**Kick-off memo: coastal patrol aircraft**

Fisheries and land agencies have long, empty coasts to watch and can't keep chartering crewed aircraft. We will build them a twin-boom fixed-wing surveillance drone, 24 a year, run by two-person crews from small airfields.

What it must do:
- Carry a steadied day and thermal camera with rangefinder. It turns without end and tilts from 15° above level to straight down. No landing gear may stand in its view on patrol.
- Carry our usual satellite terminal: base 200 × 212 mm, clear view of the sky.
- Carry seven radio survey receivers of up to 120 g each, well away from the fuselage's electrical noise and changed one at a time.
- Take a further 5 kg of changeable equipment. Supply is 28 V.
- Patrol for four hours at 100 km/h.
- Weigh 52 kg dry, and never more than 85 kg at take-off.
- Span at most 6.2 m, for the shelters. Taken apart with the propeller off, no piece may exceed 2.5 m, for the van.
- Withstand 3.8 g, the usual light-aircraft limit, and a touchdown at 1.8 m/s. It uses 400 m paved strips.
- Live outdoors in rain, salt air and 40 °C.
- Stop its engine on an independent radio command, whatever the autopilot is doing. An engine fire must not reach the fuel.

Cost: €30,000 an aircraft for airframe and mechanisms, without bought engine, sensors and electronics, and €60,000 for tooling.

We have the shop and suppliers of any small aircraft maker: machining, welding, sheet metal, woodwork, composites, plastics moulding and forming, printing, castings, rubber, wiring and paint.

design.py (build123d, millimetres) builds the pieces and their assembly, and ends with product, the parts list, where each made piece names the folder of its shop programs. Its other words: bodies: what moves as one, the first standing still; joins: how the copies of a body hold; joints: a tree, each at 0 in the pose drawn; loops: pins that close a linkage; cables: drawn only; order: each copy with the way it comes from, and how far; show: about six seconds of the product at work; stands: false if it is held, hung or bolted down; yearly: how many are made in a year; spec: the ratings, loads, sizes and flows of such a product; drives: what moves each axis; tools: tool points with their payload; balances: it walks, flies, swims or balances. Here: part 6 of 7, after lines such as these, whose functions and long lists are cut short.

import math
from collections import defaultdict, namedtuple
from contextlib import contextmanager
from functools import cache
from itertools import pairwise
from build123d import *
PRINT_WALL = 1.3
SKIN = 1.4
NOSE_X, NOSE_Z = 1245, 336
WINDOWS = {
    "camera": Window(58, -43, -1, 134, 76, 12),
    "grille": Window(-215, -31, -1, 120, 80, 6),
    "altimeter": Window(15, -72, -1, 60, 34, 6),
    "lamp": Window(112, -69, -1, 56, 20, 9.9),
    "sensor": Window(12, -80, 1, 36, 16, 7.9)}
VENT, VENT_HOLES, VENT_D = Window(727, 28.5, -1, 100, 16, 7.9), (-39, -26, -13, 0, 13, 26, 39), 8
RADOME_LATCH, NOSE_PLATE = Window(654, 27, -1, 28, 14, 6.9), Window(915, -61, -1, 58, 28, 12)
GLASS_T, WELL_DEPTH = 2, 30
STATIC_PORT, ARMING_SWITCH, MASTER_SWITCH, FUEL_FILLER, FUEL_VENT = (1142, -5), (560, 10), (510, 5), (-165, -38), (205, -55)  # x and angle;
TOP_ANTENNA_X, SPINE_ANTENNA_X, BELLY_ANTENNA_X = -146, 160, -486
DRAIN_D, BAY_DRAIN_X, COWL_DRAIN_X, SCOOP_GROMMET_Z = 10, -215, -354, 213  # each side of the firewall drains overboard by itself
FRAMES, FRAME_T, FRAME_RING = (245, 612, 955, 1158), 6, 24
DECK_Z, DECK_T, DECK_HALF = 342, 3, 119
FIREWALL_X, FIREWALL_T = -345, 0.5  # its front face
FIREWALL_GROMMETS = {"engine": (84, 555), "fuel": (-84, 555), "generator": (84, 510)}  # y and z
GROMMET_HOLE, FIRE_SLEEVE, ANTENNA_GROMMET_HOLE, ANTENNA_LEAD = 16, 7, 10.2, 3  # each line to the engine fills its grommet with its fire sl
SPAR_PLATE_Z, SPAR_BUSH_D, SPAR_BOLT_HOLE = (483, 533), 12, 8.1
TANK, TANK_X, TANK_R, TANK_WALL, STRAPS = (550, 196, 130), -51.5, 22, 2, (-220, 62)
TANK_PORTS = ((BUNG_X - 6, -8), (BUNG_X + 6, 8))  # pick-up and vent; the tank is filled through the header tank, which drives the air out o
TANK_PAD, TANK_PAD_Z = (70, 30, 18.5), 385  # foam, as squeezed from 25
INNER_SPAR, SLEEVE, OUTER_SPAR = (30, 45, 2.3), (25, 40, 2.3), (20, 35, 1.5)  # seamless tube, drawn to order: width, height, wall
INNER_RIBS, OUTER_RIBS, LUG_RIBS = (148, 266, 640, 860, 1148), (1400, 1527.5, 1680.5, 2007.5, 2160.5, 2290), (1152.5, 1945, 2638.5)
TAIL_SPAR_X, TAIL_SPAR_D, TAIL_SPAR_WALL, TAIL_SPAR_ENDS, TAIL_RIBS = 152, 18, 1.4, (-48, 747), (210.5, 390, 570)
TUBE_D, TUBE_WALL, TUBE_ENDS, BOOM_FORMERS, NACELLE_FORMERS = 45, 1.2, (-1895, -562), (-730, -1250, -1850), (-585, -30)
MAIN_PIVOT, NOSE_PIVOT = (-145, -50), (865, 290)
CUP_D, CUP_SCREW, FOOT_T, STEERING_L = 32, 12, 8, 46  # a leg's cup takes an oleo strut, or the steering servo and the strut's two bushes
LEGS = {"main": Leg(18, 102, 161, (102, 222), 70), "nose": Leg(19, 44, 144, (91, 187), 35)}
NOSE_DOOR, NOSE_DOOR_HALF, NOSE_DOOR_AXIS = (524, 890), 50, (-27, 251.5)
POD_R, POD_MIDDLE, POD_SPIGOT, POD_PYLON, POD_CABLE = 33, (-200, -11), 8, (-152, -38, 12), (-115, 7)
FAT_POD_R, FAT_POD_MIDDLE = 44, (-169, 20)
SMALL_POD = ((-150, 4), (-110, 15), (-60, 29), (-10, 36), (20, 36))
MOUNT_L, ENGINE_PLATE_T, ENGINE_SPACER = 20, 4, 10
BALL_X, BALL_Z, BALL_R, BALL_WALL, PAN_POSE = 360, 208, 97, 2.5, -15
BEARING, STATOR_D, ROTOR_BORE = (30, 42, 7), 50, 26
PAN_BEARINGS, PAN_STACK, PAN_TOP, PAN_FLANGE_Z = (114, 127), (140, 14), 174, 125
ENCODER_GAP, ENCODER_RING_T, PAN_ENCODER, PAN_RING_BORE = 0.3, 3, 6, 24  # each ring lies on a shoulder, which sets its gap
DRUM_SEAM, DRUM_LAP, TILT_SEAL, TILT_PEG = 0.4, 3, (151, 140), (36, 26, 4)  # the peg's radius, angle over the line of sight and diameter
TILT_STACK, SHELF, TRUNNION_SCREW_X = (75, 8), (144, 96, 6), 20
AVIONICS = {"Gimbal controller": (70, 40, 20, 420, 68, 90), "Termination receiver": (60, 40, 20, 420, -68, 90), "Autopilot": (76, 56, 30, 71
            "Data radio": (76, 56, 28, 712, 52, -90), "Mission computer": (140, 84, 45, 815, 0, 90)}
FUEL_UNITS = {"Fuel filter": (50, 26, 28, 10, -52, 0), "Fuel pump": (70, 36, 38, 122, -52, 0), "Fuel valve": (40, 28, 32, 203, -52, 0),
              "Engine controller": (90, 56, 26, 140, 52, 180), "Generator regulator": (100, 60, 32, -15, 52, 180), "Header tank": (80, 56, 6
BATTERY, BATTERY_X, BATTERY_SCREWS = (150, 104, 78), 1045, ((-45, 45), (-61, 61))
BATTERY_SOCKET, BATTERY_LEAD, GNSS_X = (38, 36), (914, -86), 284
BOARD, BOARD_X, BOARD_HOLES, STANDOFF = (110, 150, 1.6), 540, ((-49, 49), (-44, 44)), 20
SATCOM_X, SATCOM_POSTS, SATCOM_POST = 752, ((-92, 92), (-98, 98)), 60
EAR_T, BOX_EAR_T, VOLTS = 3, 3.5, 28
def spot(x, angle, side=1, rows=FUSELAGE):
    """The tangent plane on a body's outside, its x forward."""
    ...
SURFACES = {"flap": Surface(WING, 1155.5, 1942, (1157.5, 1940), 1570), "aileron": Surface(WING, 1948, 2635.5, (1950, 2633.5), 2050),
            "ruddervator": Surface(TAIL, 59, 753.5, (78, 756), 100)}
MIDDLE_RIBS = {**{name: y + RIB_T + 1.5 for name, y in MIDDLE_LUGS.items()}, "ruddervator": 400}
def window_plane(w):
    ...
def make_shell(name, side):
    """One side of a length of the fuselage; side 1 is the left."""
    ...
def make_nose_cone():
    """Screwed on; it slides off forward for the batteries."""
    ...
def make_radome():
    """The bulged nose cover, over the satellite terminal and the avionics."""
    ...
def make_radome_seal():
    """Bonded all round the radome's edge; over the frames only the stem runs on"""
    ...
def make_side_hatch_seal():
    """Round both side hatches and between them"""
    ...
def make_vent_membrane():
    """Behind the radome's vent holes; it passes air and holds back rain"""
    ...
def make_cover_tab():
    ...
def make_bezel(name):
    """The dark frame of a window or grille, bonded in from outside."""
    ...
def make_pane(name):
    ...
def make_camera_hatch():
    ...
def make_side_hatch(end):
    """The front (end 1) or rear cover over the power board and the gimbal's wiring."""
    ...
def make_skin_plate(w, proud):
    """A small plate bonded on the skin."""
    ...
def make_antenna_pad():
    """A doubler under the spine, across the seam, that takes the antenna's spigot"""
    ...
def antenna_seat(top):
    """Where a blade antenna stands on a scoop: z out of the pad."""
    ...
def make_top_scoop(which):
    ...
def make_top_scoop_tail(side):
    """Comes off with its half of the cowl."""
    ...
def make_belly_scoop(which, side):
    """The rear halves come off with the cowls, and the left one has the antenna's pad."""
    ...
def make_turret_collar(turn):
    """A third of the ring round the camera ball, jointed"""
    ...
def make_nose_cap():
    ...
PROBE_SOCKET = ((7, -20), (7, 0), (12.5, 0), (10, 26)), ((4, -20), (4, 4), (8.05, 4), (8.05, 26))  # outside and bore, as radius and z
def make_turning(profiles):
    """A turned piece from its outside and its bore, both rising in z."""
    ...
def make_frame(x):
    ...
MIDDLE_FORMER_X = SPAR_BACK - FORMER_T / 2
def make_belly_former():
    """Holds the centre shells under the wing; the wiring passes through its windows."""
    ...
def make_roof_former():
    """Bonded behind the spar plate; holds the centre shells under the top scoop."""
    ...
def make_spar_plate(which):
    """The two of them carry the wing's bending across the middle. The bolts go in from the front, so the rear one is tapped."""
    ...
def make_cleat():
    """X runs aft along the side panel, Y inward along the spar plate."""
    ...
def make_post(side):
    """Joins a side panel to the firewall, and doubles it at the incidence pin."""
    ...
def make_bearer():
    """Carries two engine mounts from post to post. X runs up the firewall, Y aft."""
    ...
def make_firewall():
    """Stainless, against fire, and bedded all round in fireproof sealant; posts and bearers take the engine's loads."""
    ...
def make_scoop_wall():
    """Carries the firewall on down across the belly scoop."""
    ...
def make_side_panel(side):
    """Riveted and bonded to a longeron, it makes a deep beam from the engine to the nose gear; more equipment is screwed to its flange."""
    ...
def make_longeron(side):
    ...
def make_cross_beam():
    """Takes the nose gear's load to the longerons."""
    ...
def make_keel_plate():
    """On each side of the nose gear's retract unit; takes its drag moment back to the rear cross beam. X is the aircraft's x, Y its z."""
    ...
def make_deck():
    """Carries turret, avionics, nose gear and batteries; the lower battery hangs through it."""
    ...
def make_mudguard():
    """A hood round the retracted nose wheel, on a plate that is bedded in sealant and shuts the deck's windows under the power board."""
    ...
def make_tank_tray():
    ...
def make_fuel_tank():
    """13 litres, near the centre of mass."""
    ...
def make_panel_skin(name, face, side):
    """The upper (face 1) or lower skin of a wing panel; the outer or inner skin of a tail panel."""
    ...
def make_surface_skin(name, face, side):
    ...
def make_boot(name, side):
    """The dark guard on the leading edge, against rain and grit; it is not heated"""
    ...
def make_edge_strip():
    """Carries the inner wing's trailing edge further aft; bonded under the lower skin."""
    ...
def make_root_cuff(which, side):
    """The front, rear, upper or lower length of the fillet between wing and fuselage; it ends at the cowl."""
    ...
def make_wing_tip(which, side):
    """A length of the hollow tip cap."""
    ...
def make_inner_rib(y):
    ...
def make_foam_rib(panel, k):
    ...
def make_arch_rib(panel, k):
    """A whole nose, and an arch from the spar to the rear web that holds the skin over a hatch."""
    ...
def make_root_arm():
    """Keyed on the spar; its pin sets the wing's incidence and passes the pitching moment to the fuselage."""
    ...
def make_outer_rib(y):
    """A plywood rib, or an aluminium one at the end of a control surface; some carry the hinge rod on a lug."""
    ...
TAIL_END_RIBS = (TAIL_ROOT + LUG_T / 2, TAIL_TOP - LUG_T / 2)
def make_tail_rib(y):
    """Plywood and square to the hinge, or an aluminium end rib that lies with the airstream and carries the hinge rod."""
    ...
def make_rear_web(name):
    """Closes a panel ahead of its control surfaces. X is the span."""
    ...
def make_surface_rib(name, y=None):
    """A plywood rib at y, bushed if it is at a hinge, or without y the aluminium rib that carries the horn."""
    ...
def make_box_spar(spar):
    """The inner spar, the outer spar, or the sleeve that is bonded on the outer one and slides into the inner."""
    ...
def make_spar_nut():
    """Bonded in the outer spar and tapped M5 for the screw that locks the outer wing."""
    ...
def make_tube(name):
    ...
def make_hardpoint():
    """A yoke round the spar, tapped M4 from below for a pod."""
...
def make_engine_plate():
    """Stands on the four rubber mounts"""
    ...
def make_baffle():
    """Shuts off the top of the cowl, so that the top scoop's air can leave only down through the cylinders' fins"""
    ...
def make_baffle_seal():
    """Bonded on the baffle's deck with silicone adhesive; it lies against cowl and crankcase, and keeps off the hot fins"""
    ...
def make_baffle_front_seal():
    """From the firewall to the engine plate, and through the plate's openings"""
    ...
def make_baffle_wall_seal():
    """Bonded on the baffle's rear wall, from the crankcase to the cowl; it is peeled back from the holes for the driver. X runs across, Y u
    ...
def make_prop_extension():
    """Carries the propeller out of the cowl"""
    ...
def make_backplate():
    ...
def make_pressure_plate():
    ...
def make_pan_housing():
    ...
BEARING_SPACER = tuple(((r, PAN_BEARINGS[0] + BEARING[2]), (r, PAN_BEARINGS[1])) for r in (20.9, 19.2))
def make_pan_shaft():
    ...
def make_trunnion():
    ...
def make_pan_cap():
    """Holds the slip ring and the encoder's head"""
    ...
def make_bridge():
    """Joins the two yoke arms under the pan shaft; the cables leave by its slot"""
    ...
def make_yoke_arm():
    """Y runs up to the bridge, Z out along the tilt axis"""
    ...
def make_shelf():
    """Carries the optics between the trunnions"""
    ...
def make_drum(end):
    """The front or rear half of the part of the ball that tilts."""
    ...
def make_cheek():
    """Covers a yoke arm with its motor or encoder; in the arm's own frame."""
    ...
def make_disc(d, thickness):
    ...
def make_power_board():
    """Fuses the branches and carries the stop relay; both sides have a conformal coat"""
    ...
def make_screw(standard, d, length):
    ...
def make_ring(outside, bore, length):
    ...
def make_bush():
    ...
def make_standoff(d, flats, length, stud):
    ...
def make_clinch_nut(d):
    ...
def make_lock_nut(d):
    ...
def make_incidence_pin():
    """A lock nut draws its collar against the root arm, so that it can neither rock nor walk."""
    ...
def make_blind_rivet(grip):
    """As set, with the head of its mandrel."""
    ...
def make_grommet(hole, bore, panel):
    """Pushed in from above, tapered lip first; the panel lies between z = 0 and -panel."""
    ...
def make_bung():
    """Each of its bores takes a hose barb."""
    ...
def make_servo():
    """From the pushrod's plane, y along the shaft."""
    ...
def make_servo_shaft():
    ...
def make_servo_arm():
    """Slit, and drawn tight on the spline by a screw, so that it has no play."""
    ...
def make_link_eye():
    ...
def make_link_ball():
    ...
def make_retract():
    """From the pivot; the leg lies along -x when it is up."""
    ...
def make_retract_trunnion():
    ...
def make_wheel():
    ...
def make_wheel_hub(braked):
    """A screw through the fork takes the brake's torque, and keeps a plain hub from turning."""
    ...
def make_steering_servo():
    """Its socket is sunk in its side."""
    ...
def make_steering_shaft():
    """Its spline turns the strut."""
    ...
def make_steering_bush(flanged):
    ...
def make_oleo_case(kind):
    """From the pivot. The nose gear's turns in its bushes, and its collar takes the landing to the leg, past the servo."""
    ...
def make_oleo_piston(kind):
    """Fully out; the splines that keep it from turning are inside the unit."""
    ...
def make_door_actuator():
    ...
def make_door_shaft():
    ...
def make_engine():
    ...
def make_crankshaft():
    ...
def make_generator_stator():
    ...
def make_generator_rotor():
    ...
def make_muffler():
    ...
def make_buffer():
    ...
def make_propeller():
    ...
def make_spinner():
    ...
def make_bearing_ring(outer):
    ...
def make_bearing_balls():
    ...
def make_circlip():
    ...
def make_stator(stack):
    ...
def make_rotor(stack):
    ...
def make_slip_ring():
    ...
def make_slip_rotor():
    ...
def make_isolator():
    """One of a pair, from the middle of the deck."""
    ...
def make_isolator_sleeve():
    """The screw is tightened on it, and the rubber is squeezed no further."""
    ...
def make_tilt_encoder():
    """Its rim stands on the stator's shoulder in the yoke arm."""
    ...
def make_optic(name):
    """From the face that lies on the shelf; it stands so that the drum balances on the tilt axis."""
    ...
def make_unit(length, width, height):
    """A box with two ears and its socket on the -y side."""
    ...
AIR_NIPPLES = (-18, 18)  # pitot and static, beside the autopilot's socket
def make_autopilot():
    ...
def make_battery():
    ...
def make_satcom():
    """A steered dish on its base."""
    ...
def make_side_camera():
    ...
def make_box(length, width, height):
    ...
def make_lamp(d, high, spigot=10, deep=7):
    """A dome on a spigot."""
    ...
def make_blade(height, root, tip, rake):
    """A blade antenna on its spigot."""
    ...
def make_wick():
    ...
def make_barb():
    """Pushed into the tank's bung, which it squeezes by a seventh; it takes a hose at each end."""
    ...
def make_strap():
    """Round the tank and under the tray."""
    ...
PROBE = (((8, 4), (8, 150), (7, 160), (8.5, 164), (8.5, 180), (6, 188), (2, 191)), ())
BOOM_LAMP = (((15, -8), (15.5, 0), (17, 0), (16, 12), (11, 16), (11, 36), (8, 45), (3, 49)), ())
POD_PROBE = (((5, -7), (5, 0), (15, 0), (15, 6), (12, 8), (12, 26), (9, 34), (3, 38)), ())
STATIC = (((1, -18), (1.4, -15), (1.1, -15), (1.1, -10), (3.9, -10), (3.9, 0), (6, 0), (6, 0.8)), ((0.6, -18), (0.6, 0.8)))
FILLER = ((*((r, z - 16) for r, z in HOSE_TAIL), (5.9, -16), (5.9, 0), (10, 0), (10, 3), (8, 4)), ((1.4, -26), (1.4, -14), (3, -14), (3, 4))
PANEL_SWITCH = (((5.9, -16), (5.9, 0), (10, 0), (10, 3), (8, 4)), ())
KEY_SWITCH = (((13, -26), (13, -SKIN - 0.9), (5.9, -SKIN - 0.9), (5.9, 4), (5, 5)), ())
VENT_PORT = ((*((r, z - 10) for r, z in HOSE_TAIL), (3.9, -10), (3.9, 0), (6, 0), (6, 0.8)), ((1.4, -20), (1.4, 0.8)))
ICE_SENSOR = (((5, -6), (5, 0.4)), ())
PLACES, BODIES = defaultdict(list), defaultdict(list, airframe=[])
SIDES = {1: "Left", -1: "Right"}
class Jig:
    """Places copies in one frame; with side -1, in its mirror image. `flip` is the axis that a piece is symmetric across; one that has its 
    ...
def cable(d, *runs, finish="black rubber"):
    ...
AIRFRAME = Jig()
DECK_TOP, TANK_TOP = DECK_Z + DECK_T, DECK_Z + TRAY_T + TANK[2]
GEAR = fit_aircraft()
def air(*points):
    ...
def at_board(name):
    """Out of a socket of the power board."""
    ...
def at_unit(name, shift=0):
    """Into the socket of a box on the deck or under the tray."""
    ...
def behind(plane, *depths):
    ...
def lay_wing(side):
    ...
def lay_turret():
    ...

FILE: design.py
def lay_fuselage():
    top, rear_face = DECK_TOP + 53, AVIONICS["Autopilot"][3] - AVIONICS["Autopilot"][1] / 2
    pack = lambda up: air(*((BATTERY_X - BATTERY[0] / 2 - dx, up * BATTERY_SOCKET[0], DECK_TOP + EAR_T + up * BATTERY_SOCKET[1]) for dx in (22, 6)))
    master = lambda dx: Jig(spot(*MASTER_SWITCH).location).points((dx, 0, -50), (dx, 0, -26))
    cable(8, at_board("battery"), air((566, 20, 410), (524, 84, 404)), master(7))
    cable(8, master(-7)[::-1], air((512, 84, 416), (600, 44, 418), (640, 20, top), (760, 10, top), (870, 20, top)), pack(1))
    cable(8, pack(-1)[::-1], air((928, -66, 320), (*BATTERY_LEAD, 334), (*BATTERY_LEAD, 352), (912, -56, 378), (914, 10, 382)), pack(1))
    cable(3, air((GNSS_X + 18, 0, DECK_TOP + 6), (312, -6, 368), (326, -14, 410), (400, -34, 416), (590, -74, top + 10), (650, -46, 372)), at_unit("Autopilot", -5))
    cable(3, air((SATCOM_X + 74, -30, 420), (866, -30, 420), (886, -24, 400)), at_unit("Mission computer", -5))
    cable(3, at_unit("Gimbal controller", -5)[::-1], air((462, 62, 380), (480, 72, 410), (600, 72, top + 10), (644, 70, top), (760, 62, top), (860, 40, top), (886, 24, 384)), at_unit("Mission computer", 5))
    cable(5, at_board("terminal"), air((620, 56, 410), (650, 50, 420), (SATCOM_X - 70, 38, 420)))
    cable(4, at_board("autopilot"), air((625, -10, 390), (655, -48, 364)), at_unit("Autopilot", 3))
    cable(4, at_board("payload"), air((630, 30, 394), (760, -14, top), (850, -18, top), (876, -16, top - 6)), at_unit("Mission computer"))
    cable(4, at_unit("Autopilot", -3)[::-1], air((660, 0, 360)), at_unit("Data radio", 3))
    cable(4, at_unit("Autopilot")[::-1], air((660, -44, 384), (700, -26, top), (850, -30, top), (872, -24, top - 3), (884, -14, 380)), at_unit("Mission computer", -3))
    cable(4, at_board("gimbal"), air((474, 10, 390), (466, 64, 362)), at_unit("Gimbal controller", 5))
    cable(3, at_board("stop"), air((560, -84, 394), (474, -80, 366)), at_unit("Termination receiver", -3))
    cable(3, at_unit("Termination receiver", 3)[::-1], air((464, -50, 400), (478, 70, 418), (518, 110, 408), (526, 128, 404)), behind(spot(*ARMING_SWITCH), 28, 16))
    under = lambda y: at_board("nose gear") + air((540, y / 2, 416), (612, y, 388), (618, y, 338))
    keel = lambda side: air(*((x, side * y, z) for x, y, z in ((644, 42, 334), (796, 42, 334), (814, 39, 328), (822, 28, 323))))
    cable(4, under(-40), keel(-1), air((830, -16, 326), (NOSE_PIVOT[0] - 20, -12, 326)))
    cable(2.4, under(-34), air((596, -34, 320), (548, -28, 300), (500, -22, 292), (472, -22, 276), (470, -26, 256), (NOSE_DOOR[0] - 38.5, *NOSE_DOOR_AXIS)))
    cable(3, under(40), keel(1), air((834, 14, 322)), GEAR[0][0].points((26, 4, 36), (32, 0, 50), (24, 0, LEGS["nose"].floor + CUP_SCREW), (10, 0, LEGS["nose"].floor + CUP_SCREW)))
    aft = lambda y, z: air((472, y * 0.7, 376), (464, y * 0.7, 340), *((x, math.copysign(out, y) + y / 3, 320) for x, out in ((430, 66), (BALL_X, 76), (296, 56))), (FRAMES[0], y * 0.7, z), (150, y * 0.7, z))
    cable(7, at_board("generator"), air((540, 20, 424), (484, 44, 410)), aft(66, 300), air((70, 72, 298), (20, 100, 308)), at_unit("Generator regulator", -3))
    cable(5, at_board("engine"), aft(54, 296), air((124, 66, 296), (126, 98, 310)), at_unit("Engine controller", 3))
    for shift, name in ((0, "Fuel pump"), (-3, "Fuel valve")):
        x = FUEL_UNITS[name][3]
        cable(3, at_unit("Engine controller", shift)[::-1], air((150 - 6 * shift, 96, 304), (160 - 6 * shift, 66, 288), (x + 14, -66, 288), (x + 6, -90, 304)), at_unit(name))

    def to_engine(grommet, dz):
        """Outside a side panel, in through its window and out through a grommet of the firewall."""
        y, z = FIREWALL_GROMMETS[grommet]
        return Jig(side=math.copysign(1, y)).points((MIDDLE_FORMER_X, 140, 410 + dz), (-196, 132, 436 + dz), (-240, 109, 450 + dz), (-296, 106, 494 + dz), (-316, abs(y) + 2, z - 3), (-332, abs(y), z), (-341, abs(y), z), (-350, abs(y), z), (-358, abs(y), z))

    over_engine = lambda side: Jig(side=side).points((-378, 84, 560), (-394, 60, 588), (-414, 30, 594), (-436, 16, 586))
    cable(FIRE_SLEEVE, at_unit("Generator regulator", 3)[::-1], air((-26, 114, 312), (-44, 136, 326), (-64, 140, 376)), to_engine("generator", -8), air((-378, 88, 500), (-400, 60, 484), (-490, 48, 490), (-524, 30, 520)))
    cable(FIRE_SLEEVE, at_unit("Engine controller", 5)[::-1], air((112, 102, 314), (60, 124, 314), (0, 140, 340), (-56, 140, 398)), to_engine("engine", 6), over_engine(1))
    for name, (x, y, z) in (("camera", (30, -40, 304)), ("altimeter", (10, -24, 262)), ("lamp", (112, -30, 262)), ("sensor", (20, 10, 250))):
        depth = {"camera": WELL_DEPTH + 14, "altimeter": 28, "lamp": 20, "sensor": 24}[name]
        lane = -44 - 4 * list(WINDOWS).index(name)
        cable(3, at_unit("Mission computer", 3)[::-1], air((884, 30, 384), (868, 10, top - 3), (846, lane + 10, top), (800, lane, top), (640, lane, top), (590, lane - 34, top + 8), (484, lane - 6, top + 8)), aft(lane, 297), air((x + 20, y, z)), behind(window_plane(WINDOWS[name]), depth + 10, depth))
    cable(3, at_unit("Termination receiver")[::-1], air((462, -62, 384), (400, -44, 446), (FRAMES[0], -20, 540), (175, -4, 568), (SPINE_ANTENNA_X, 0, 578), (SPINE_ANTENNA_X, 0, 591)))
    cable(3, at_unit("Data radio", -3)[::-1], air((652, 60, 380), (620, 84, 410), (FRAMES[0], 37, 540), (-60, 8, 570), (MIDDLE_FORMER_X, 8, 570), (-132, 3, 572), (-143, 0, 580), (TOP_ANTENNA_X - 0.6, 0, 592), (TOP_ANTENNA_X, 0, 606), (TOP_ANTENNA_X + 0.6, 0, 620)), behind(antenna_seat(True), 26, 8))
    cable(3, at_unit("Data radio")[::-1], air((650, 52, 372), (620, 80, 398), (520, 78, 426), (484, 34, 412)), aft(40, 292), air((MIDDLE_FORMER_X, 0, 250), (-152, 0, 202), (-200, 0, 184), (-280, 0, 198),
          *((FIREWALL_X + dx, 0, SCOOP_GROMMET_Z) for dx in (14, 5, -5, -14)), (-430, 0, 256), (-470, 0, 290)), behind(antenna_seat(False), 40, 8))
    from_nose = lambda y: air((FRAMES[3], y, 372 + abs(y)), (1125, y * 3 + math.copysign(60, y), 372), *((x, math.copysign(out, y) + y / 2, 372) for x, out in ((1040, 76), (900, 84), (830, 84))), (770, math.copysign(80, y), 386))
    nipple = lambda k: air(*((rear_face - dx, AVIONICS["Autopilot"][4] + AIR_NIPPLES[k], z) for dx, z in ((-6, 386), (22, 376), (20, DECK_TOP + 16), (4, DECK_TOP + 15))))
    cable(4, air((NOSE_X + 14, 0, NOSE_Z), (1200, 0, 350)), from_nose(-2), nipple(0), finish="clear")
    cable(2.4, air((NOSE_X + 14, 0, NOSE_Z), (1200, 4, 348)), from_nose(3), air((640, 76, 390), (560, 0, 420)), at_board("heater")[::-1])
    for side in SIDES:
        cable(4, behind(spot(*STATIC_PORT, side), 11, 26), air((1128, side * 68, 352), (1100, side * 72, 366)), from_nose(side * 7)[2:], air((752, -20, 386)), nipple(1), finish="clear")
    barb = lambda k, *rise: air(*((*TANK_PORTS[k], TANK_TOP + dz) for dz in rise))
    hose = lambda *runs: cable(7, *runs, finish="yellow rubber")

    def union(name, end, *outs):
        length, width, height, x, y, turn = FUEL_UNITS[name]
        return Jig(Pos(x, y, DECK_Z - 18) * Rot(0, 0, turn)).points(*((end * (length / 2 + out), 0, 0) for out in outs))

    header = lambda end: union("Header tank", end, 12, 0)
    hose(barb(0, -12, -36), air((110, -10, 376), (0, -4, 355), (-150, 0, 353), (TANK_X - TANK[0] / 2 + TANK_R, 0, 353)))  # the pick-up reaches the rear wall; it ends in a weighted felt clunk
    hose(barb(0, 16, 30), air((144, -56, 508), (116, -102, 486), (80, -108, 440), (44, -112, 414), (22, -128, 396), (-10, -134, 350), (-34, -126, 316), (-66, -108, 288),
         (MIDDLE_FORMER_X, -96, 284), (-150, -96, 300), (-164, -86, 320)), header(-1))
    hose(at_unit("Header tank")[-1:], air((MIDDLE_FORMER_X, -24, 302), (-86, -44, 292), (-56, -52, 294), (-40, -52, 314)), union("Fuel filter", -1, 10, 0))  # from its middle, where no bubble comes
    hose(union("Fuel filter", 1, 0), union("Fuel pump", -1, 0))
    hose(union("Fuel pump", 1, 0), union("Fuel valve", -1, 0))
    hose(union("Fuel valve", 1, 0), air((235, -38, 324), (226, -18, 324), (190, -8, 324), (0, -8, 324), (-54, -26, 316), (-68, -92, 304), (-66, -132, 320), (-72, -140, 378)), to_engine("fuel", 0), over_engine(-1))
    hose(behind(spot(*FUEL_FILLER), 18, 40), air((FUEL_FILLER[0], 80, 320)), header(1))
    hose(barb(1, 16, 30), air((198, 20, 520), (224, 90, 500), (228, 142, 474), (226, 146, 400), (222, 140, 330)), behind(spot(*FUEL_VENT), 36, 12))


for wing_side in SIDES:
    lay_wing(wing_side)
lay_turret()
lay_fuselage()


if __name__ == "__main__":
    assembly = Compound(children=[
        *[place * make_shell("centre", 1) for place in PLACES["Left centre shell"]],  # Left centre shell
        *[place * make_shell("turret", 1) for place in PLACES["Left turret shell"]],  # Left turret shell
        *[place * make_shell("fore", 1) for place in PLACES["Left fore shell"]],  # Left fore shell
        *[place * make_shell("cowl", 1) for place in PLACES["Left cowl"]],  # Left cowl
        *[place * make_shell("centre", -1) for place in PLACES["Right centre shell"]],  # Right centre shell
        *[place * make_shell("turret", -1) for place in PLACES["Right turret shell"]],  # Right turret shell
        *[place * make_shell("fore", -1) for place in PLACES["Right fore shell"]],  # Right fore shell
        *[place * make_shell("cowl", -1) for place in PLACES["Right cowl"]],  # Right cowl
        *[place * make_nose_cone() for place in PLACES["Nose cone"]],  # Nose cone
        *[place * make_radome() for place in PLACES["Radome"]],  # Radome
        *[place * make_antenna_pad() for place in PLACES["Antenna pad"]],  # Antenna pad
        *[place * make_cover_tab() for place in PLACES["Cover tab"]],  # Cover tab
        *[place * make_top_scoop_tail(1) for place in PLACES["Left top scoop tail"]],  # Left top scoop tail
        *[place * make_top_scoop_tail(-1) for place in PLACES["Right top scoop tail"]],  # Right top scoop tail
        *[place * make_bezel("camera") for place in PLACES["Camera bezel"]],  # Camera bezel
        *[place * make_bezel("grille") for place in PLACES["Grille bezel"]],  # Grille bezel
        *[place * make_bezel("altimeter") for place in PLACES["Altimeter bezel"]],  # Altimeter bezel
        *[place * make_bezel("lamp") for place in PLACES["Lamp bezel"]],  # Lamp bezel
        *[place * make_bezel("sensor") for place in PLACES["Sensor bezel"]],  # Sensor bezel
        *[place * make_pane("camera") for place in PLACES["Camera pane"]],  # Camera pane
        *[place * make_pane("altimeter") for place in PLACES["Altimeter pane"]],  # Altimeter pane
        *[place * make_pane("lamp") for place in PLACES["Lamp pane"]],  # Lamp pane
        *[place * make_pane("sensor") for place in PLACES["Sensor pane"]],  # Sensor pane
        *[place * make_camera_hatch() for place in PLACES["Camera hatch"]],  # Camera hatch
        *[place * make_side_hatch(-1) for place in PLACES["Rear side hatch"]],  # Rear side hatch
        *[place * make_side_hatch(1) for place in PLACES["Front side hatch"]],  # Front side hatch
        *[place * make_skin_plate(NOSE_PLATE, 1.2) for place in PLACES["Nose plate"]],  # Nose plate
        *[place * make_skin_plate(VENT, 2) for place in PLACES["Vent plate"]],  # Vent plate
        *[place * make_skin_plate(RADOME_LATCH, 1.4) for place in PLACES["Radome latch"]],  # Radome latch
        *[place * make_top_scoop("front") for place in PLACES["Top scoop front"]],  # Top scoop front
        *[place * make_belly_scoop("front", 1) for place in PLACES["Left belly scoop front"]],  # Left belly scoop front
        *[place * make_root_cuff("front", 1) for place in PLACES["Left root cuff front"]],  # Left root cuff front
        *[place * make_wing_tip("front", 1) for place in PLACES["Left tip front"]],  # Left tip front
        *[place * make_belly_scoop("front", -1) for place in PLACES["Right belly scoop front"]],  # Right belly scoop front
        *[place * make_root_cuff("front", -1) for place in PLACES["Right root cuff front"]],  # Right root cuff front
        *[place * make_wing_tip("front", -1) for place in PLACES["Right tip front"]],  # Right tip front
        *[place * make_tail_root("front") for place in PLACES["Tail root front"]],  # Tail root front
        *[place * make_tail_cap("front") for place in PLACES["Tail cap front"]],  # Tail cap front
        *[place * make_pylon("front") for place in PLACES["Pylon front"]],  # Pylon front
        *[place * make_top_scoop("middle") for place in PLACES["Top scoop middle"]],  # Top scoop middle
        *[place * make_belly_scoop("middle", 1) for place in PLACES["Left belly scoop middle"]],  # Left belly scoop middle
        *[place * make_root_cuff("upper", 1) for place in PLACES["Left root cuff upper"]],  # Left root cuff upper
        *[place * make_root_cuff("lower", 1) for place in PLACES["Left root cuff lower"]],  # Left root cuff lower
        *[place * make_belly_scoop("middle", -1) for place in PLACES["Right belly scoop middle"]],  # Right belly scoop middle
        *[place * make_root_cuff("upper", -1) for place in PLACES["Right root cuff upper"]],  # Right root cuff upper
        *[place * make_root_cuff("lower", -1) for place in PLACES["Right root cuff lower"]],  # Right root cuff lower
        *[place * make_tail_root("middle") for place in PLACES["Tail root middle"]],  # Tail root middle
        *[place * make_top_scoop("rear") for place in PLACES["Top scoop rear"]],  # Top scoop rear
        *[place * make_belly_scoop("rear", 1) for place in PLACES["Left belly scoop rear"]],  # Left belly scoop rear
        *[place * make_root_cuff("rear", 1) for place in PLACES["Left root cuff rear"]],  # Left root cuff rear
        *[place * make_wing_tip("rear", 1) for place in PLACES["Left tip rear"]],  # Left tip rear
        *[place * make_belly_scoop("rear", -1) for place in PLACES["Right belly scoop rear"]],  # Right belly scoop rear
        *[place * make_root_cuff("rear", -1) for place in PLACES["Right root cuff rear"]],  # Right root cuff rear
        *[place * make_wing_tip("rear", -1) for place in PLACES["Right tip rear"]],  # Right tip rear
        *[place * make_tail_root("rear") for place in PLACES["Tail root rear"]],  # Tail root rear
        *[place * make_tail_cap("rear") for place in PLACES["Tail cap rear"]],  # Tail cap rear
        *[place * make_pylon("rear") for place in PLACES["Pylon rear"]],  # Pylon rear
        *[place * make_turret_collar(0) for place in PLACES["Front turret collar"]],  # Front turret collar
        *[place * make_turret_collar(120) for place in PLACES["Left turret collar"]],  # Left turret collar
        *[place * make_turret_collar(-120) for place in PLACES["Right turret collar"]],  # Right turret collar
        *[place * make_nose_cap() for place in PLACES["Nose cap"]],  # Nose cap
        *[place * make_turning(PROBE_SOCKET) for place in PLACES["Probe socket"]],  # Probe socket
        *[place * make_frame(FRAMES[0]) for place in PLACES["Frame 1"]],  # Frame 1
        *[place * make_frame(FRAMES[1]) for place in PLACES["Frame 2"]],  # Frame 2
        *[place * make_frame(FRAMES[2]) for place in PLACES["Frame 3"]],  # Frame 3
        *[place * make_frame(FRAMES[3]) for place in PLACES["Frame 4"]],  # Frame 4
        *[place * make_spar_plate("rear") for place in PLACES["Rear spar plate"]],  # Rear spar plate
        *[place * make_spar_plate("front") for place in PLACES["Front spar plate"]],  # Front spar plate
        *[place * make_cleat() for place in PLACES["Spar cleat"]],  # Spar cleat
        *[place * make_belly_former() for place in PLACES["Belly former"]],  # Belly former
        *[place * make_roof_former() for place in PLACES["Roof former"]],  # Roof former
        *[place * make_bearer() for place in PLACES["Engine bearer"]],  # Engine bearer
        *[place * make_cross_beam() for place in PLACES["Cross beam"]],  # Cross beam
        *[place * make_keel_plate() for place in PLACES["Keel plate"]],  # Keel plate
        *[place * make_side_panel(1) for place in PLACES["Left side panel"]],  # Left side panel
        *[place * make_side_panel(-1) for place in PLACES["Right side panel"]],  # Right side panel
        *[place * make_longeron(1) for place in PLACES["Left longeron"]],  # Left longeron
        *[place * make_longeron(-1) for place in PLACES["Right longeron"]],  # Right longeron
        *[place * make_post(1) for place in PLACES["Left firewall post"]],  # Left firewall post
        *[place * make_post(-1) for place in PLACES["Right firewall post"]],  # Right firewall post
        *[place * make_firewall() for place in PLACES["Firewall"]],  # Firewall
        *[place * make_scoop_wall() for place in PLACES["Scoop wall"]],  # Scoop wall
        *[place * make_deck() for place in PLACES["Deck"]],  # Deck
        *[place * make_mudguard() for place in PLACES["Mudguard"]],  # Mudguard
        *[place * make_tank_tray() for place in PLACES["Tank tray"]],  # Tank tray
        *[place * make_fuel_tank() for place in PLACES["Fuel tank"]],  # Fuel tank
        *[place * make_power_board() for place in PLACES["Power board"]],  # Power board
        *[place * make_panel_skin("inner wing", 1, 1) for place in PLACES["Left inner wing upper skin"]],  # Left inner wing upper skin
        *[place * make_panel_skin("inner wing", -1, 1) for place in PLACES["Left inner wing lower skin"]],  # Left inner wing lower skin
        *[place * make_panel_skin("outer wing", 1, 1) for place in PLACES["Left outer wing upper skin"]],  # Left outer wing upper skin
        *[place * make_panel_skin("outer wing", -1, 1) for place in PLACES["Left outer wing lower skin"]],  # Left outer wing lower skin
        *[place * make_panel_skin("tail", 1, -1) for place in PLACES["Left tail outer skin"]],  # Left tail outer skin
        *[place * make_panel_skin("tail", -1, -1) for place in PLACES["Left tail inner skin"]],  # Left tail inner skin
        *[place * make_surface_skin("flap", 1, 1) for place in PLACES["Left flap upper skin"]],  # Left flap upper skin
        *[place * make_surface_skin("flap", -1, 1) for place in PLACES["Left flap lower skin"]],  # Left flap lower skin
        *[place * make_surface_skin("aileron", 1, 1) for place in PLACES["Left aileron upper skin"]],  # Left aileron upper skin
        *[place * make_surface_skin("aileron", -1, 1) for place in PLACES["Left aileron lower skin"]],  # Left aileron lower skin
        *[place * make_surface_skin("ruddervator", 1, -1) for place in PLACES["Left ruddervator upper skin"]],  # Left ruddervator upper skin
        *[place * make_surface_skin("ruddervator", -1, -1) for place in PLACES["Left ruddervator lower skin"]],  # Left ruddervator lower skin
        *[place * make_boot("inner", 1) for place in PLACES["Left inner boot"]],  # Left inner boot
        *[place * make_boot("outer", 1) for place in PLACES["Left outer boot"]],  # Left outer boot
        *[place * make_boom_tube(-1) for place in PLACES["Left boom tube"]],  # Left boom tube
        *[place * make_panel_skin("inner wing", 1, -1) for place in PLACES["Right inner wing upper skin"]],  # Right inner wing upper skin
        *[place * make_panel_skin("inner wing", -1, -1) for place in PLACES["Right inner wing lower skin"]],  # Right inner wing lower skin
        *[place * make_panel_skin("outer wing", 1, -1) for place in PLACES["Right outer wing upper skin"]],  # Right outer wing upper skin
        *[place * make_panel_skin("outer wing", -1, -1) for place in PLACES["Right outer wing lower skin"]],  # Right outer wing lower skin
        *[place * make_panel_skin("tail", 1, 1) for place in PLACES["Right tail outer skin"]],  # Right tail outer skin
        *[place * make_panel_skin("tail", -1, 1) for place in PLACES["Right tail inner skin"]],  # Right tail inner skin
        *[place * make_surface_skin("flap", 1, -1) for place in PLACES["Right flap upper skin"]],  # Right flap upper skin
        *[place * make_surface_skin("flap", -1, -1) for place in PLACES["Right flap lower skin"]],  # Right flap lower skin
        *[place * make_surface_skin("aileron", 1, -1) for place in PLACES["Right aileron upper skin"]],  # Right aileron upper skin
        *[place * make_surface_skin("aileron", -1, -1) for place in PLACES["Right aileron lower skin"]],  # Right aileron lower skin
        *[place * make_surface_skin("ruddervator", 1, 1) for place in PLACES["Right ruddervator upper skin"]],  # Right ruddervator upper skin
        *[place * make_surface_skin("ruddervator", -1, 1) for place in PLACES["Right ruddervator lower skin"]],  # Right ruddervator lower skin
        *[place * make_boot("inner", -1) for place in PLACES["Right inner boot"]],  # Right inner boot
        *[place * make_boot("outer", -1) for place in PLACES["Right outer boot"]],  # Right outer boot
        *[place * make_boom_tube(1) for place in PLACES["Right boom tube"]],  # Right boom tube
        *[place * make_inner_rib(INNER_RIBS[0]) for place in PLACES["Inner rib 1"]],  # Inner rib 1
        *[place * make_inner_rib(INNER_RIBS[1]) for place in PLACES["Inner rib 2"]],  # Inner rib 2
        *[place * make_inner_rib(INNER_RIBS[2]) for place in PLACES["Inner rib 3"]],  # Inner rib 3
        *[place * make_inner_rib(INNER_RIBS[3]) for place in PLACES["Inner rib 4"]],  # Inner rib 4
        *[place * make_inner_rib(INNER_RIBS[4]) for place in PLACES["Inner rib 5"]],  # Inner rib 5
        *[place * make_outer_rib(OUTER_RIBS[0]) for place in PLACES["Outer rib 1"]],  # Outer rib 1
        *[place * make_outer_rib(LUG_RIBS[0]) for place in PLACES["Hinge rib 1"]],  # Hinge rib 1
        *[place * make_outer_rib(OUTER_RIBS[1]) for place in PLACES["Outer rib 2"]],  # Outer rib 2
        *[place * make_outer_rib(LUG_RIBS[1]) for place in PLACES["Hinge rib 2"]],  # Hinge rib 2
        *[place * make_outer_rib(OUTER_RIBS[2]) for place in PLACES["Outer rib 3"]],  # Outer rib 3
        *[place * make_outer_rib(OUTER_RIBS[3]) for place in PLACES["Outer rib 4"]],  # Outer rib 4
        *[place * make_outer_rib(OUTER_RIBS[4]) for place in PLACES["Outer rib 5"]],  # Outer rib 5
        *[place * make_outer_rib(OUTER_RIBS[5]) for place in PLACES["Outer rib 6"]],  # Outer rib 6
        *[place * make_outer_rib(LUG_RIBS[2]) for place in PLACES["Hinge rib 3"]],  # Hinge rib 3
        *[place * make_foam_rib("inner", 0) for place in PLACES["Inner foam rib 1"]],  # Inner foam rib 1
        *[place * make_foam_rib("inner", 1) for place in PLACES["Inner foam rib 2"]],  # Inner foam rib 2
        *[place * make_foam_rib("inner", 2) for place in PLACES["Inner foam rib 3"]],  # Inner foam rib 3
        *[place * make_foam_rib("inner", 3) for place in PLACES["Inner foam rib 4"]],  # Inner foam rib 4
        *[place * make_foam_rib("inner", 4) for place in PLACES["Inner foam rib 5"]],  # Inner foam rib 5
        *[place * make_foam_rib("inner", 5) for place in PLACES["Inner foam rib 6"]],  # Inner foam rib 6
        *[place * make_foam_rib("outer", 0) for place in PLACES["Outer foam rib 1"]],  # Outer foam rib 1
        *[place * make_foam_rib("outer", 1) for place in PLACES["Outer foam rib 2"]],  # Outer foam rib 2
        *[place * make_foam_rib("outer", 2) for place in PLACES["Outer foam rib 3"]],  # Outer foam rib 3
        *[place * make_foam_rib("outer", 3) for place in PLACES["Outer foam rib 4"]],  # Outer foam rib 4
        *[place * make_foam_rib("outer", 4) for place in PLACES["Outer foam rib 5"]],  # Outer foam rib 5
        *[place * make_foam_rib("tail", 0) for place in PLACES["Tail foam rib 1"]],  # Tail foam rib 1
        *[place * make_foam_rib("tail", 1) for place in PLACES["Tail foam rib 2"]],  # Tail foam rib 2
        *[place * make_foam_rib("tail", 2) for place in PLACES["Tail foam rib 3"]],  # Tail foam rib 3
        *[place * make_arch_rib("outer", 0) for place in PLACES["Wing arch 1"]],  # Wing arch 1
        *[place * make_arch_rib("outer", 1) for place in PLACES["Wing arch 2"]],  # Wing arch 2
        *[place * make_arch_rib("outer", 2) for place in PLACES["Wing arch 3"]],  # Wing arch 3
        *[place * make_arch_rib("tail", 0) for place in PLACES["Tail arch 1"]],  # Tail arch 1
        *[place * make_tail_rib(TAIL_RIBS[0]) for place in PLACES["Tail rib 1"]],  # Tail rib 1
        *[place * make_tail_rib(TAIL_END_RIBS[0]) for place in PLACES["Tail root rib"]],  # Tail root rib
        *[place * make_tail_rib(TAIL_RIBS[1]) for place in PLACES["Tail rib 2"]],  # Tail rib 2
        *[place * make_tail_rib(TAIL_RIBS[2]) for place in PLACES["Tail rib 3"]],  # Tail rib 3
        *[place * make_tail_rib(TAIL_END_RIBS[1]) for place in PLACES["Tail top rib"]],  # Tail top rib
        *[place * make_rear_web("outer wing") for place in PLACES["Wing web"]],  # Wing web
        *[place * make_rear_web("tail") for place in PLACES["Tail web"]],  # Tail web
        *[place * make_tube("flap") for place in PLACES["Flap stiffener"]],  # Flap stiffener
        *[place * make_surface_rib("flap") for place in PLACES["Flap horn"]],  # Flap horn
        *[place * make_surface_rib("flap", MIDDLE_RIBS["flap"]) for place in PLACES["Flap middle rib"]],  # Flap middle rib
        *[place * make_surface_rib("flap", SURFACES["flap"].ribs[0]) for place in PLACES["Flap inner rib"]],  # Flap inner rib
        *[place * make_surface_rib("flap", SURFACES["flap"].ribs[1]) for place in PLACES["Flap outer rib"]],  # Flap outer rib
        *[place * make_tube("aileron") for place in PLACES["Aileron stiffener"]],  # Aileron stiffener
        *[place * make_surface_rib("aileron", MIDDLE_RIBS["aileron"]) for place in PLACES["Aileron middle rib"]],  # Aileron middle rib
        *[place * make_surface_rib("aileron") for place in PLACES["Aileron horn"]],  # Aileron horn
        *[place * make_surface_rib("aileron", SURFACES["aileron"].ribs[0]) for place in PLACES["Aileron inner rib"]],  # Aileron inner rib
        *[place * make_surface_rib("aileron", SURFACES["aileron"].ribs[1]) for place in PLACES["Aileron outer rib"]],  # Aileron outer rib
        *[place * make_tube("ruddervator") for place in PLACES["Ruddervator stiffener"]],  # Ruddervator stiffener
        *[place * make_surface_rib("ruddervator", MIDDLE_RIBS["ruddervator"]) for place in PLACES["Ruddervator middle rib"]],  # Ruddervator middle rib
        *[place * make_surface_rib("ruddervator") for place in PLACES["Ruddervator horn"]],  # Ruddervator horn
        *[place * make_surface_rib("ruddervator", SURFACES["ruddervator"].ribs[0]) for place in PLACES["Ruddervator inner rib"]],  # Ruddervator inner rib
        *[place * make_surface_rib("ruddervator", SURFACES["ruddervator"].ribs[1]) for place in PLACES["Ruddervator outer rib"]],  # Ruddervator outer rib
        *[place * make_box_spar(INNER_SPAR) for place in PLACES["Inner spar"]],  # Inner spar
        *[place * make_box_spar(SLEEVE) for place in PLACES["Spar sleeve"]],  # Spar sleeve
        *[place * make_box_spar(OUTER_SPAR) for place in PLACES["Outer spar"]],  # Outer spar
        *[place * make_tube("rear spar") for place in PLACES["Rear spar"]],  # Rear spar
        *[place * make_root_arm() for place in PLACES["Root arm"]],  # Root arm
        *[place * make_tube("dowel") for place in PLACES["Wing dowel"]],  # Wing dowel
        *[place * make_tube("wing hinge") for place in PLACES["Wing hinge rod"]],  # Wing hinge rod
        *[place * make_tube("tail hinge") for place in PLACES["Tail hinge rod"]],  # Tail hinge rod
        *[place * make_tube("tail spar") for place in PLACES["Tail spar"]],  # Tail spar
        *[place * make_spar_nut() for place in PLACES["Spar nut"]],  # Spar nut
        *[place * make_edge_strip() for place in PLACES["Trailing edge strip"]],  # Trailing edge strip
        *[place * make_hardpoint() for place in PLACES["Pod hardpoint"]],  # Pod hardpoint
        *[place * make_boom_rib() for place in PLACES["Boom rib"]],  # Boom rib
        *[place * make_hatch(True) for place in PLACES["Servo hatch"]],  # Servo hatch
        *[place * make_hatch(False) for place in PLACES["Plug hatch"]],  # Plug hatch
        *[place * make_hatch_rail() for place in PLACES["Hatch rail"]],  # Hatch rail
        *[place * make_fairing(True) for place in PLACES["Pushrod fairing"]],  # Pushrod fairing
        *[place * make_fairing(False) for place in PLACES["Sensor fairing"]],  # Sensor fairing
        *[place * make_tail_blister() for place in PLACES["Tail blister"]],  # Tail blister
        *[place * make_nose_door(1) for place in PLACES["Nose door front"]],  # Nose door front
        *[place * make_drum(1) for place in PLACES["Drum front"]],  # Drum front
        *[place * make_nose_door(-1) for place in PLACES["Nose door rear"]],  # Nose door rear
        *[place * make_drum(-1) for place in PLACES["Drum rear"]],  # Drum rear
        *[place * make_apex_joiner() for place in PLACES["Apex joiner"]],  # Apex joiner
        *[place * make_boom_skin("nacelle", True) for place in PLACES["Nacelle upper skin"]],  # Nacelle upper skin
        *[place * make_boom_skin("nacelle", False) for place in PLACES["Nacelle lower skin"]],  # Nacelle lower skin
        *[place * make_boom_skin("boom", True) for place in PLACES["Boom upper skin"]],  # Boom upper skin
        *[place * make_boom_skin("boom", False) for place in PLACES["Boom lower skin"]],  # Boom lower skin
        *[place * make_nacelle_cap() for place in PLACES["Nacelle cap"]],  # Nacelle cap
        *[place * make_nacelle_blade() for place in PLACES["Nacelle blade"]],  # Nacelle blade
        *[place * make_boom_plate() for place in PLACES["Boom plate"]],  # Boom plate
        *[place * make_boom_web() for place in PLACES["Boom web"]],  # Boom web
        *[place * make_boom_chord(-1) for place in PLACES["Right boom chord"]],  # Right boom chord
        *[place * make_boom_chord(1) for place in PLACES["Left boom chord"]],  # Left boom chord
        *[place * make_boom_socket() for place in PLACES["Boom socket"]],  # Boom socket
        *[place * make_former(NACELLE_FORMERS[0]) for place in PLACES["Nacelle former"]],  # Nacelle former
        *[place * make_former(BOOM_FORMERS[0]) for place in PLACES["Boom former 1"]],  # Boom former 1
        *[place * make_former(BOOM_FORMERS[1]) for place in PLACES["Boom former 2"]],  # Boom former 2
        *[place * make_former(BOOM_FORMERS[2]) for place in PLACES["Boom former 3"]],  # Boom former 3
        *[place * make_boom_sleeve() for place in PLACES["Boom sleeve"]],  # Boom sleeve
        *[place * make_leg("main") for place in PLACES["Main leg"]],  # Main leg
        *[place * make_leg("nose") for place in PLACES["Nose leg"]],  # Nose leg
        *[place * make_strut_retainer() for place in PLACES["Strut retainer"]],  # Strut retainer
        *[place * make_fork() for place in PLACES["Wheel fork"]],  # Wheel fork
        *[place * make_main_door() for place in PLACES["Main door"]],  # Main door
        *[place * make_door_fairing(True) for place in PLACES["Blister nose"]],  # Blister nose
        *[place * make_door_fairing(False) for place in PLACES["Blister tail"]],  # Blister tail
        *[place * make_main_door_lug(True) for place in PLACES["Driven door lug"]],  # Driven door lug
        *[place * make_main_door_lug(False) for place in PLACES["Door lug"]],  # Door lug
        *[place * make_main_door_bracket(True) for place in PLACES["Door actuator bracket"]],  # Door actuator bracket
        *[place * make_main_door_bracket(False) for place in PLACES["Door pin bracket"]],  # Door pin bracket
        *[place * make_nose_door_bracket(True) for place in PLACES["Nose door actuator bracket"]],  # Nose door actuator bracket
        *[place * make_nose_door_bracket(False) for place in PLACES["Nose door pin bracket"]],  # Nose door pin bracket
        *[place * make_pod_body("plain") for place in PLACES["Plain pod body"]],  # Plain pod body
        *[place * make_pod_body("fat") for place in PLACES["Fat pod body"]],  # Fat pod body
        *[place * make_pod_body("small") for place in PLACES["Small pod body"]],  # Small pod body
        *[place * make_pod_nose("pointed") for place in PLACES["Pointed pod nose"]],  # Pointed pod nose
        *[place * make_pod_nose("probe") for place in PLACES["Probe pod nose"]],  # Probe pod nose
        *[place * make_pod_nose("fat") for place in PLACES["Fat pod nose"]],  # Fat pod nose
        *[place * make_pod_nose("small") for place in PLACES["Small pod nose"]],  # Small pod nose
        *[place * make_pod_tail("short") for place in PLACES["Short pod tail"]],  # Short pod tail
        *[place * make_pod_tail("long") for place in PLACES["Long pod tail"]],  # Long pod tail
        *[place * make_pod_tail("fat") for place in PLACES["Fat pod tail"]],  # Fat pod tail
        *[place * make_pod_extension() for place in PLACES["Pod extension"]],  # Pod extension
        *[place * make_pod_fin() for place in PLACES["Pod fin"]],  # Pod fin
        *[place * make_engine_plate() for place in PLACES["Engine plate"]],  # Engine plate

        *[place * make_baffle() for place in PLACES["Cooling baffle"]],  # Cooling baffle
        *[place * make_baffle_seal() for place in PLACES["Baffle seal"]],  # Baffle seal
        *[place * make_baffle_front_seal() for place in PLACES["Baffle front seal"]],  # Baffle front seal
        *[place * make_baffle_wall_seal() for place in PLACES["Baffle wall seal"]],  # Baffle wall seal
        *[place * make_prop_extension() for place in PLACES["Propeller extension"]],  # Propeller extension
        *[place * make_backplate() for place in PLACES["Spinner backplate"]],  # Spinner backplate
        *[place * make_pressure_plate() for place in PLACES["Pressure plate"]],  # Pressure plate
        *[place * make_pan_housing() for place in PLACES["Pan housing"]],  # Pan housing
        *[place * make_pan_shaft() for place in PLACES["Pan shaft"]],  # Pan shaft
        *[place * make_turning(BEARING_SPACER) for place in PLACES["Bearing spacer"]],  # Bearing spacer
        *[place * make_trunnion() for place in PLACES["Trunnion"]],  # Trunnion
        *[place * make_pan_cap() for place in PLACES["Pan cap"]],  # Pan cap
        *[place * make_bridge() for place in PLACES["Yoke bridge"]],  # Yoke bridge
        *[place * make_yoke_arm() for place in PLACES["Yoke arm"]],  # Yoke arm
        *[place * make_shelf() for place in PLACES["Optics shelf"]],  # Optics shelf
        *[place * make_cheek() for place in PLACES["Cheek"]],  # Cheek
        *[place * make_servo() for place in PLACES["Servo"]],  # Servo
        *[place * make_servo_shaft() for place in PLACES["Servo shaft"]],  # Servo shaft
        *[place * make_servo_arm() for place in PLACES["Servo arm"]],  # Servo arm
        *[place * make_link_eye() for place in PLACES["Ball link"]],  # Ball link
        *[place * make_link_ball() for place in PLACES["Link ball"]],  # Link ball
        *[place * make_turning((((2, -80), (2, 0)), ())) for place in PLACES["Pushrod"]],  # Pushrod
        *[place * make_bush() for place in PLACES["Hinge bush"]],  # Hinge bush
        *[place * make_ring(10, 6.2, 16) for place in PLACES["Hinge spacer"]],  # Hinge spacer
        *[place * make_retract() for place in PLACES["Retract unit"]],  # Retract unit
        *[place * make_retract_trunnion() for place in PLACES["Retract trunnion"]],  # Retract trunnion
        *[place * make_wheel() for place in PLACES["Main wheel"]],  # Main wheel
        *[place * make_wheel_hub(True) for place in PLACES["Main wheel hub"]],  # Main wheel hub
        *[place * make_wheel() for place in PLACES["Nose wheel"]],  # Nose wheel
        *[place * make_wheel_hub(False) for place in PLACES["Nose wheel hub"]],  # Nose wheel hub
        *[place * make_steering_shaft() for place in PLACES["Steering shaft"]],  # Steering shaft
        *[place * make_steering_bush(False) for place in PLACES["Steering bush"]],  # Steering bush
        *[place * make_steering_bush(True) for place in PLACES["Steering thrust bush"]],  # Steering thrust bush
        *[place * make_oleo_case("main") for place in PLACES["Main oleo strut"]],  # Main oleo strut
        *[place * make_oleo_piston("main") for place in PLACES["Main oleo piston"]],  # Main oleo piston
        *[place * make_oleo_case("nose") for place in PLACES["Nose oleo strut"]],  # Nose oleo strut
        *[place * make_oleo_piston("nose") for place in PLACES["Nose oleo piston"]],  # Nose oleo piston
        *[place * make_steering_servo() for place in PLACES["Steering servo"]],  # Steering servo
        *[place * make_door_actuator() for place in PLACES["Door actuator"]],  # Door actuator
        *[place * make_door_shaft() for place in PLACES["Door actuator shaft"]],  # Door actuator shaft
        *[place * make_disc(4, 30) for place in PLACES["Door pin"]],  # Door pin
        *[place * make_engine() for place in PLACES["Engine"]],  # Engine
        *[place * make_crankshaft() for place in PLACES["Crankshaft"]],  # Crankshaft
        *[place * make_generator_stator() for place in PLACES["Generator stator"]],  # Generator stator
        *[place * make_generator_rotor() for place in PLACES["Generator rotor"]],  # Generator rotor
        *[place * make_muffler() for place in PLACES["Muffler"]],  # Muffler
        *[place * make_buffer() for place in PLACES["Engine mount"]],  # Engine mount
        *[place * make_ring(12, 6.4, ENGINE_SPACER) for place in PLACES["Engine spacer"]],  # Engine spacer
        *[place * make_ring(12, 6.4, INNER_SPAR[0]) for place in PLACES["Spar spacer"]],  # Spar spacer
        *[place * make_ring(SPAR_BUSH_D, SPAR_BOLT_HOLE, INNER_SPAR[0]) for place in PLACES["Spar bush"]],  # Spar bush
        *[place * make_incidence_pin() for place in PLACES["Incidence pin"]],  # Incidence pin
        *[place * make_clinch_nut(3) for place in PLACES["Clinch nut M3"]],  # Clinch nut M3
        *[place * make_clinch_nut(4) for place in PLACES["Clinch nut M4"]],  # Clinch nut M4
        *[place * make_lock_nut(4) for place in PLACES["Lock nut M4"]],  # Lock nut M4
        *[place * make_lock_nut(8) for place in PLACES["Lock nut M8"]],  # Lock nut M8
        *[place * make_blind_rivet(2) for place in PLACES["Blind rivet, grip 2"]],  # Blind rivet, grip 2
        *[place * make_blind_rivet(2.7) for place in PLACES["Blind rivet, grip 2.7"]],  # Blind rivet, grip 2.7
        *[place * make_blind_rivet(3.2) for place in PLACES["Blind rivet, grip 3.2"]],  # Blind rivet, grip 3.2
        *[place * make_blind_rivet(3.5) for place in PLACES["Blind rivet, grip 3.5"]],  # Blind rivet, grip 3.5
        *[place * make_blind_rivet(4) for place in PLACES["Blind rivet, grip 4"]],  # Blind rivet, grip 4
        *[place * make_grommet(GROMMET_HOLE, FIRE_SLEEVE, FIREWALL_T) for place in PLACES["Firewall grommet"]],  # Firewall grommet
        *[place * make_grommet(ANTENNA_GROMMET_HOLE, ANTENNA_LEAD, SKIN) for place in PLACES["Antenna grommet"]],  # Antenna grommet
        *[place * make_bung() for place in PLACES["Tank bung"]],  # Tank bung
        *[place * make_box(*TANK_PAD) for place in PLACES["Tank pad"]],  # Tank pad
        *[place * make_radome_seal() for place in PLACES["Radome seal"]],  # Radome seal
        *[place * make_side_hatch_seal() for place in PLACES["Side hatch seal"]],  # Side hatch seal
        *[place * make_vent_membrane() for place in PLACES["Vent membrane"]],  # Vent membrane
        *[place * make_box(36, 36, 12) for place in PLACES["GNSS antenna"]],  # GNSS antenna
        *[place * make_propeller() for place in PLACES["Propeller"]],  # Propeller
        *[place * make_spinner() for place in PLACES["Spinner"]],  # Spinner
        *[place * make_bearing_ring(True) for place in PLACES["Bearing outer ring"]],  # Bearing outer ring
        *[place * make_bearing_ring(False) for place in PLACES["Bearing inner ring"]],  # Bearing inner ring
        *[place * make_bearing_balls() for place in PLACES["Bearing balls"]],  # Bearing balls
        *[place * make_circlip() for place in PLACES["Circlip"]],  # Circlip
        *[place * make_stator(PAN_STACK[1]) for place in PLACES["Pan stator"]],  # Pan stator
        *[place * make_rotor(PAN_STACK[1]) for place in PLACES["Pan rotor"]],  # Pan rotor
        *[place * make_stator(TILT_STACK[1]) for place in PLACES["Tilt stator"]],  # Tilt stator
        *[place * make_rotor(TILT_STACK[1]) for place in PLACES["Tilt rotor"]],  # Tilt rotor
        *[place * make_ring(36, ROTOR_BORE, ENCODER_RING_T) for place in PLACES["Tilt encoder ring"]],  # Tilt encoder ring
        *[place * make_ring(36, PAN_RING_BORE, ENCODER_RING_T) for place in PLACES["Pan encoder ring"]],  # Pan encoder ring
        *[place * make_ring(44, 27, PAN_ENCODER) for place in PLACES["Pan encoder"]],  # Pan encoder
        *[place * make_tilt_encoder() for place in PLACES["Tilt encoder"]],  # Tilt encoder
        *[place * make_box(24, 12, 8) for place in PLACES["Gimbal IMU"]],  # Gimbal IMU
        *[place * make_ring(*TILT_SEAL, 0.9) for place in PLACES["Tilt seal"]],  # Tilt seal
        *[place * make_isolator() for place in PLACES["Turret isolator"]],  # Turret isolator
        *[place * make_isolator_sleeve() for place in PLACES["Isolator sleeve"]],  # Isolator sleeve
        *[place * make_slip_ring() for place in PLACES["Slip ring"]],  # Slip ring
        *[place * make_slip_rotor() for place in PLACES["Slip ring rotor"]],  # Slip ring rotor
        *[place * make_optic("Thermal camera") for place in PLACES["Thermal camera"]],  # Thermal camera
        *[place * make_optic("Day camera") for place in PLACES["Day camera"]],  # Day camera
        *[place * make_optic("Rangefinder") for place in PLACES["Rangefinder"]],  # Rangefinder
        *[place * make_disc(68 - 0.4, 2.5) for place in PLACES["Ball window 68"]],  # Ball window 68
        *[place * make_disc(42 - 0.4, 2.5) for place in PLACES["Ball window 42"]],  # Ball window 42
        *[place * make_disc(13 - 0.4, 2.5) for place in PLACES["Ball window 13"]],  # Ball window 13
        *[place * make_unit(*AVIONICS["Gimbal controller"][:3]) for place in PLACES["Gimbal controller"]],  # Gimbal controller
        *[place * make_unit(*AVIONICS["Termination receiver"][:3]) for place in PLACES["Termination receiver"]],  # Termination receiver
        *[place * make_autopilot() for place in PLACES["Autopilot"]],  # Autopilot
        *[place * make_unit(*AVIONICS["Data radio"][:3]) for place in PLACES["Data radio"]],  # Data radio
        *[place * make_unit(*AVIONICS["Mission computer"][:3]) for place in PLACES["Mission computer"]],  # Mission computer
        *[place * make_unit(*FUEL_UNITS["Fuel filter"][:3]) for place in PLACES["Fuel filter"]],  # Fuel filter
        *[place * make_unit(*FUEL_UNITS["Header tank"][:3]) for place in PLACES["Header tank"]],  # Header tank
        *[place * make_unit(*FUEL_UNITS["Fuel pump"][:3]) for place in PLACES["Fuel pump"]],  # Fuel pump
        *[place * make_unit(*FUEL_UNITS["Fuel valve"][:3]) for place in PLACES["Fuel valve"]],  # Fuel valve
        *[place * make_unit(*FUEL_UNITS["Engine controller"][:3]) for place in PLACES["Engine controller"]],  # Engine controller
        *[place * make_unit(*FUEL_UNITS["Generator regulator"][:3]) for place in PLACES["Generator regulator"]],  # Generator regulator
        *[place * make_battery() for place in PLACES["Battery"]],  # Battery
        *[place * make_satcom() for place in PLACES["Satellite terminal"]],  # Satellite terminal
        *[place * make_standoff(3, 5.5, STANDOFF, 6) for place in PLACES["Board standoff"]],  # Board standoff
        *[place * make_standoff(4, 7, SATCOM_POST, 8) for place in PLACES["Terminal post"]],  # Terminal post
        *[place * make_side_camera() for place in PLACES["Side camera"]],  # Side camera
        *[place * make_box(58, 32, 20) for place in PLACES["Laser altimeter"]],  # Laser altimeter
        *[place * make_box(54, 18, 12) for place in PLACES["Belly lamp"]],  # Belly lamp
        *[place * make_box(34, 15, 16) for place in PLACES["Ground camera"]],  # Ground camera
        *[place * make_box(30, 20, 9) for place in PLACES["Magnetometer"]],  # Magnetometer
        *[place * make_box(30, 20, 14) for place in PLACES["Power node"]],  # Power node
        *[place * make_disc(2 * (POD_R - PRINT_WALL - 0.1), 12) for place in PLACES["Plain pod receiver"]],  # Plain pod receiver
        *[place * make_disc(2 * (FAT_POD_R - PRINT_WALL - 0.1), 12) for place in PLACES["Fat pod receiver"]],  # Fat pod receiver
        *[place * make_disc(2 * (SMALL_POD[-1][1] - PRINT_WALL - 0.1), 12) for place in PLACES["Small pod receiver"]],  # Small pod receiver
        *[place * make_turning(POD_PROBE) for place in PLACES["Pod probe"]],  # Pod probe
        *[place * make_lamp(30, 26) for place in PLACES["Red lamp"]],  # Red lamp
        *[place * make_lamp(20, 11) for place in PLACES["Green lamp"]],  # Green lamp
        *[place * make_lamp(22, 13, 6) for place in PLACES["Strobe"]],  # Strobe
        *[place * make_lamp(20, 10) for place in PLACES["Beacon"]],  # Beacon
        *[place * make_lamp(17, 9, 10, 3) for place in PLACES["Landing lamp"]],  # Landing lamp
        *[place * make_turning(ICE_SENSOR) for place in PLACES["Ice sensor"]],  # Ice sensor
        *[place * make_turning(BOOM_LAMP) for place in PLACES["Tail lamp"]],  # Tail lamp
        *[place * make_blade(222, 62, 20, 6) for place in PLACES["Top antenna"]],  # Top antenna
        *[place * make_blade(186, 38, 18, 0) for place in PLACES["Spine antenna"]],  # Spine antenna
        *[place * make_blade(160, 50, 17, -14) for place in PLACES["Belly antenna"]],  # Belly antenna
        *[place * make_wick() for place in PLACES["Static wick"]],  # Static wick
        *[place * make_turning(PROBE) for place in PLACES["Air data probe"]],  # Air data probe
        *[place * make_turning(STATIC) for place in PLACES["Static port"]],  # Static port
        *[place * make_turning(FILLER) for place in PLACES["Fuel filler"]],  # Fuel filler
        *[place * make_turning(VENT_PORT) for place in PLACES["Fuel vent"]],  # Fuel vent
        *[place * make_turning(PANEL_SWITCH) for place in PLACES["Arming switch"]],  # Arming switch
        *[place * make_turning(KEY_SWITCH) for place in PLACES["Master switch"]],  # Master switch
        *[place * make_barb() for place in PLACES["Hose barb"]],  # Hose barb
        *[place * make_strap() for place in PLACES["Tank strap"]],  # Tank strap
        *[place * make_screw("ISO7380", 3, 5) for place in PLACES["Button screw M3x5"]],  # Button screw M3x5
        *[place * make_screw("ISO7380", 3, 6) for place in PLACES["Button screw M3x6"]],  # Button screw M3x6
        *[place * make_screw("ISO7380", 3, 8) for place in PLACES["Button screw M3x8"]],  # Button screw M3x8
        *[place * make_screw("ISO7380", 4, 8) for place in PLACES["Button screw M4x8"]],  # Button screw M4x8
        *[place * make_screw("ISO7380", 4, 10) for place in PLACES["Button screw M4x10"]],  # Button screw M4x10
        *[place * make_screw("ISO7380", 4, 12) for place in PLACES["Button screw M4x12"]],  # Button screw M4x12
        *[place * make_screw("ISO7380", 4, 20) for place in PLACES["Button screw M4x20"]],  # Button screw M4x20
        *[place * make_screw("ISO7380", 4, 25) for place in PLACES["Button screw M4x25"]],  # Button screw M4x25
        *[place * make_screw("ISO7380", 4, 40) for place in PLACES["Button screw M4x40"]],  # Button screw M4x40
        *[place * make_screw("ISO7380", 5, 12) for place in PLACES["Button screw M5x12"]],  # Button screw M5x12
        *[place * make_screw("ISO7380", 6, 8) for place in PLACES["Button screw M6x8"]],  # Button screw M6x8
        *[place * make_screw("ISO7380", 6, 45) for place in PLACES["Button screw M6x45"]],  # Button screw M6x45
        *[place * make_screw("ISO4762", 3, 10) for place in PLACES["Cap screw M3x10"]],  # Cap screw M3x10
        *[place * make_screw("ISO4762", 3, 12) for place in PLACES["Cap screw M3x12"]],  # Cap screw M3x12
        *[place * make_screw("ISO4762", 3, 20) for place in PLACES["Cap screw M3x20"]],  # Cap screw M3x20
        *[place * make_screw("ISO4762", 4, 16) for place in PLACES["Cap screw M4x16"]],  # Cap screw M4x16
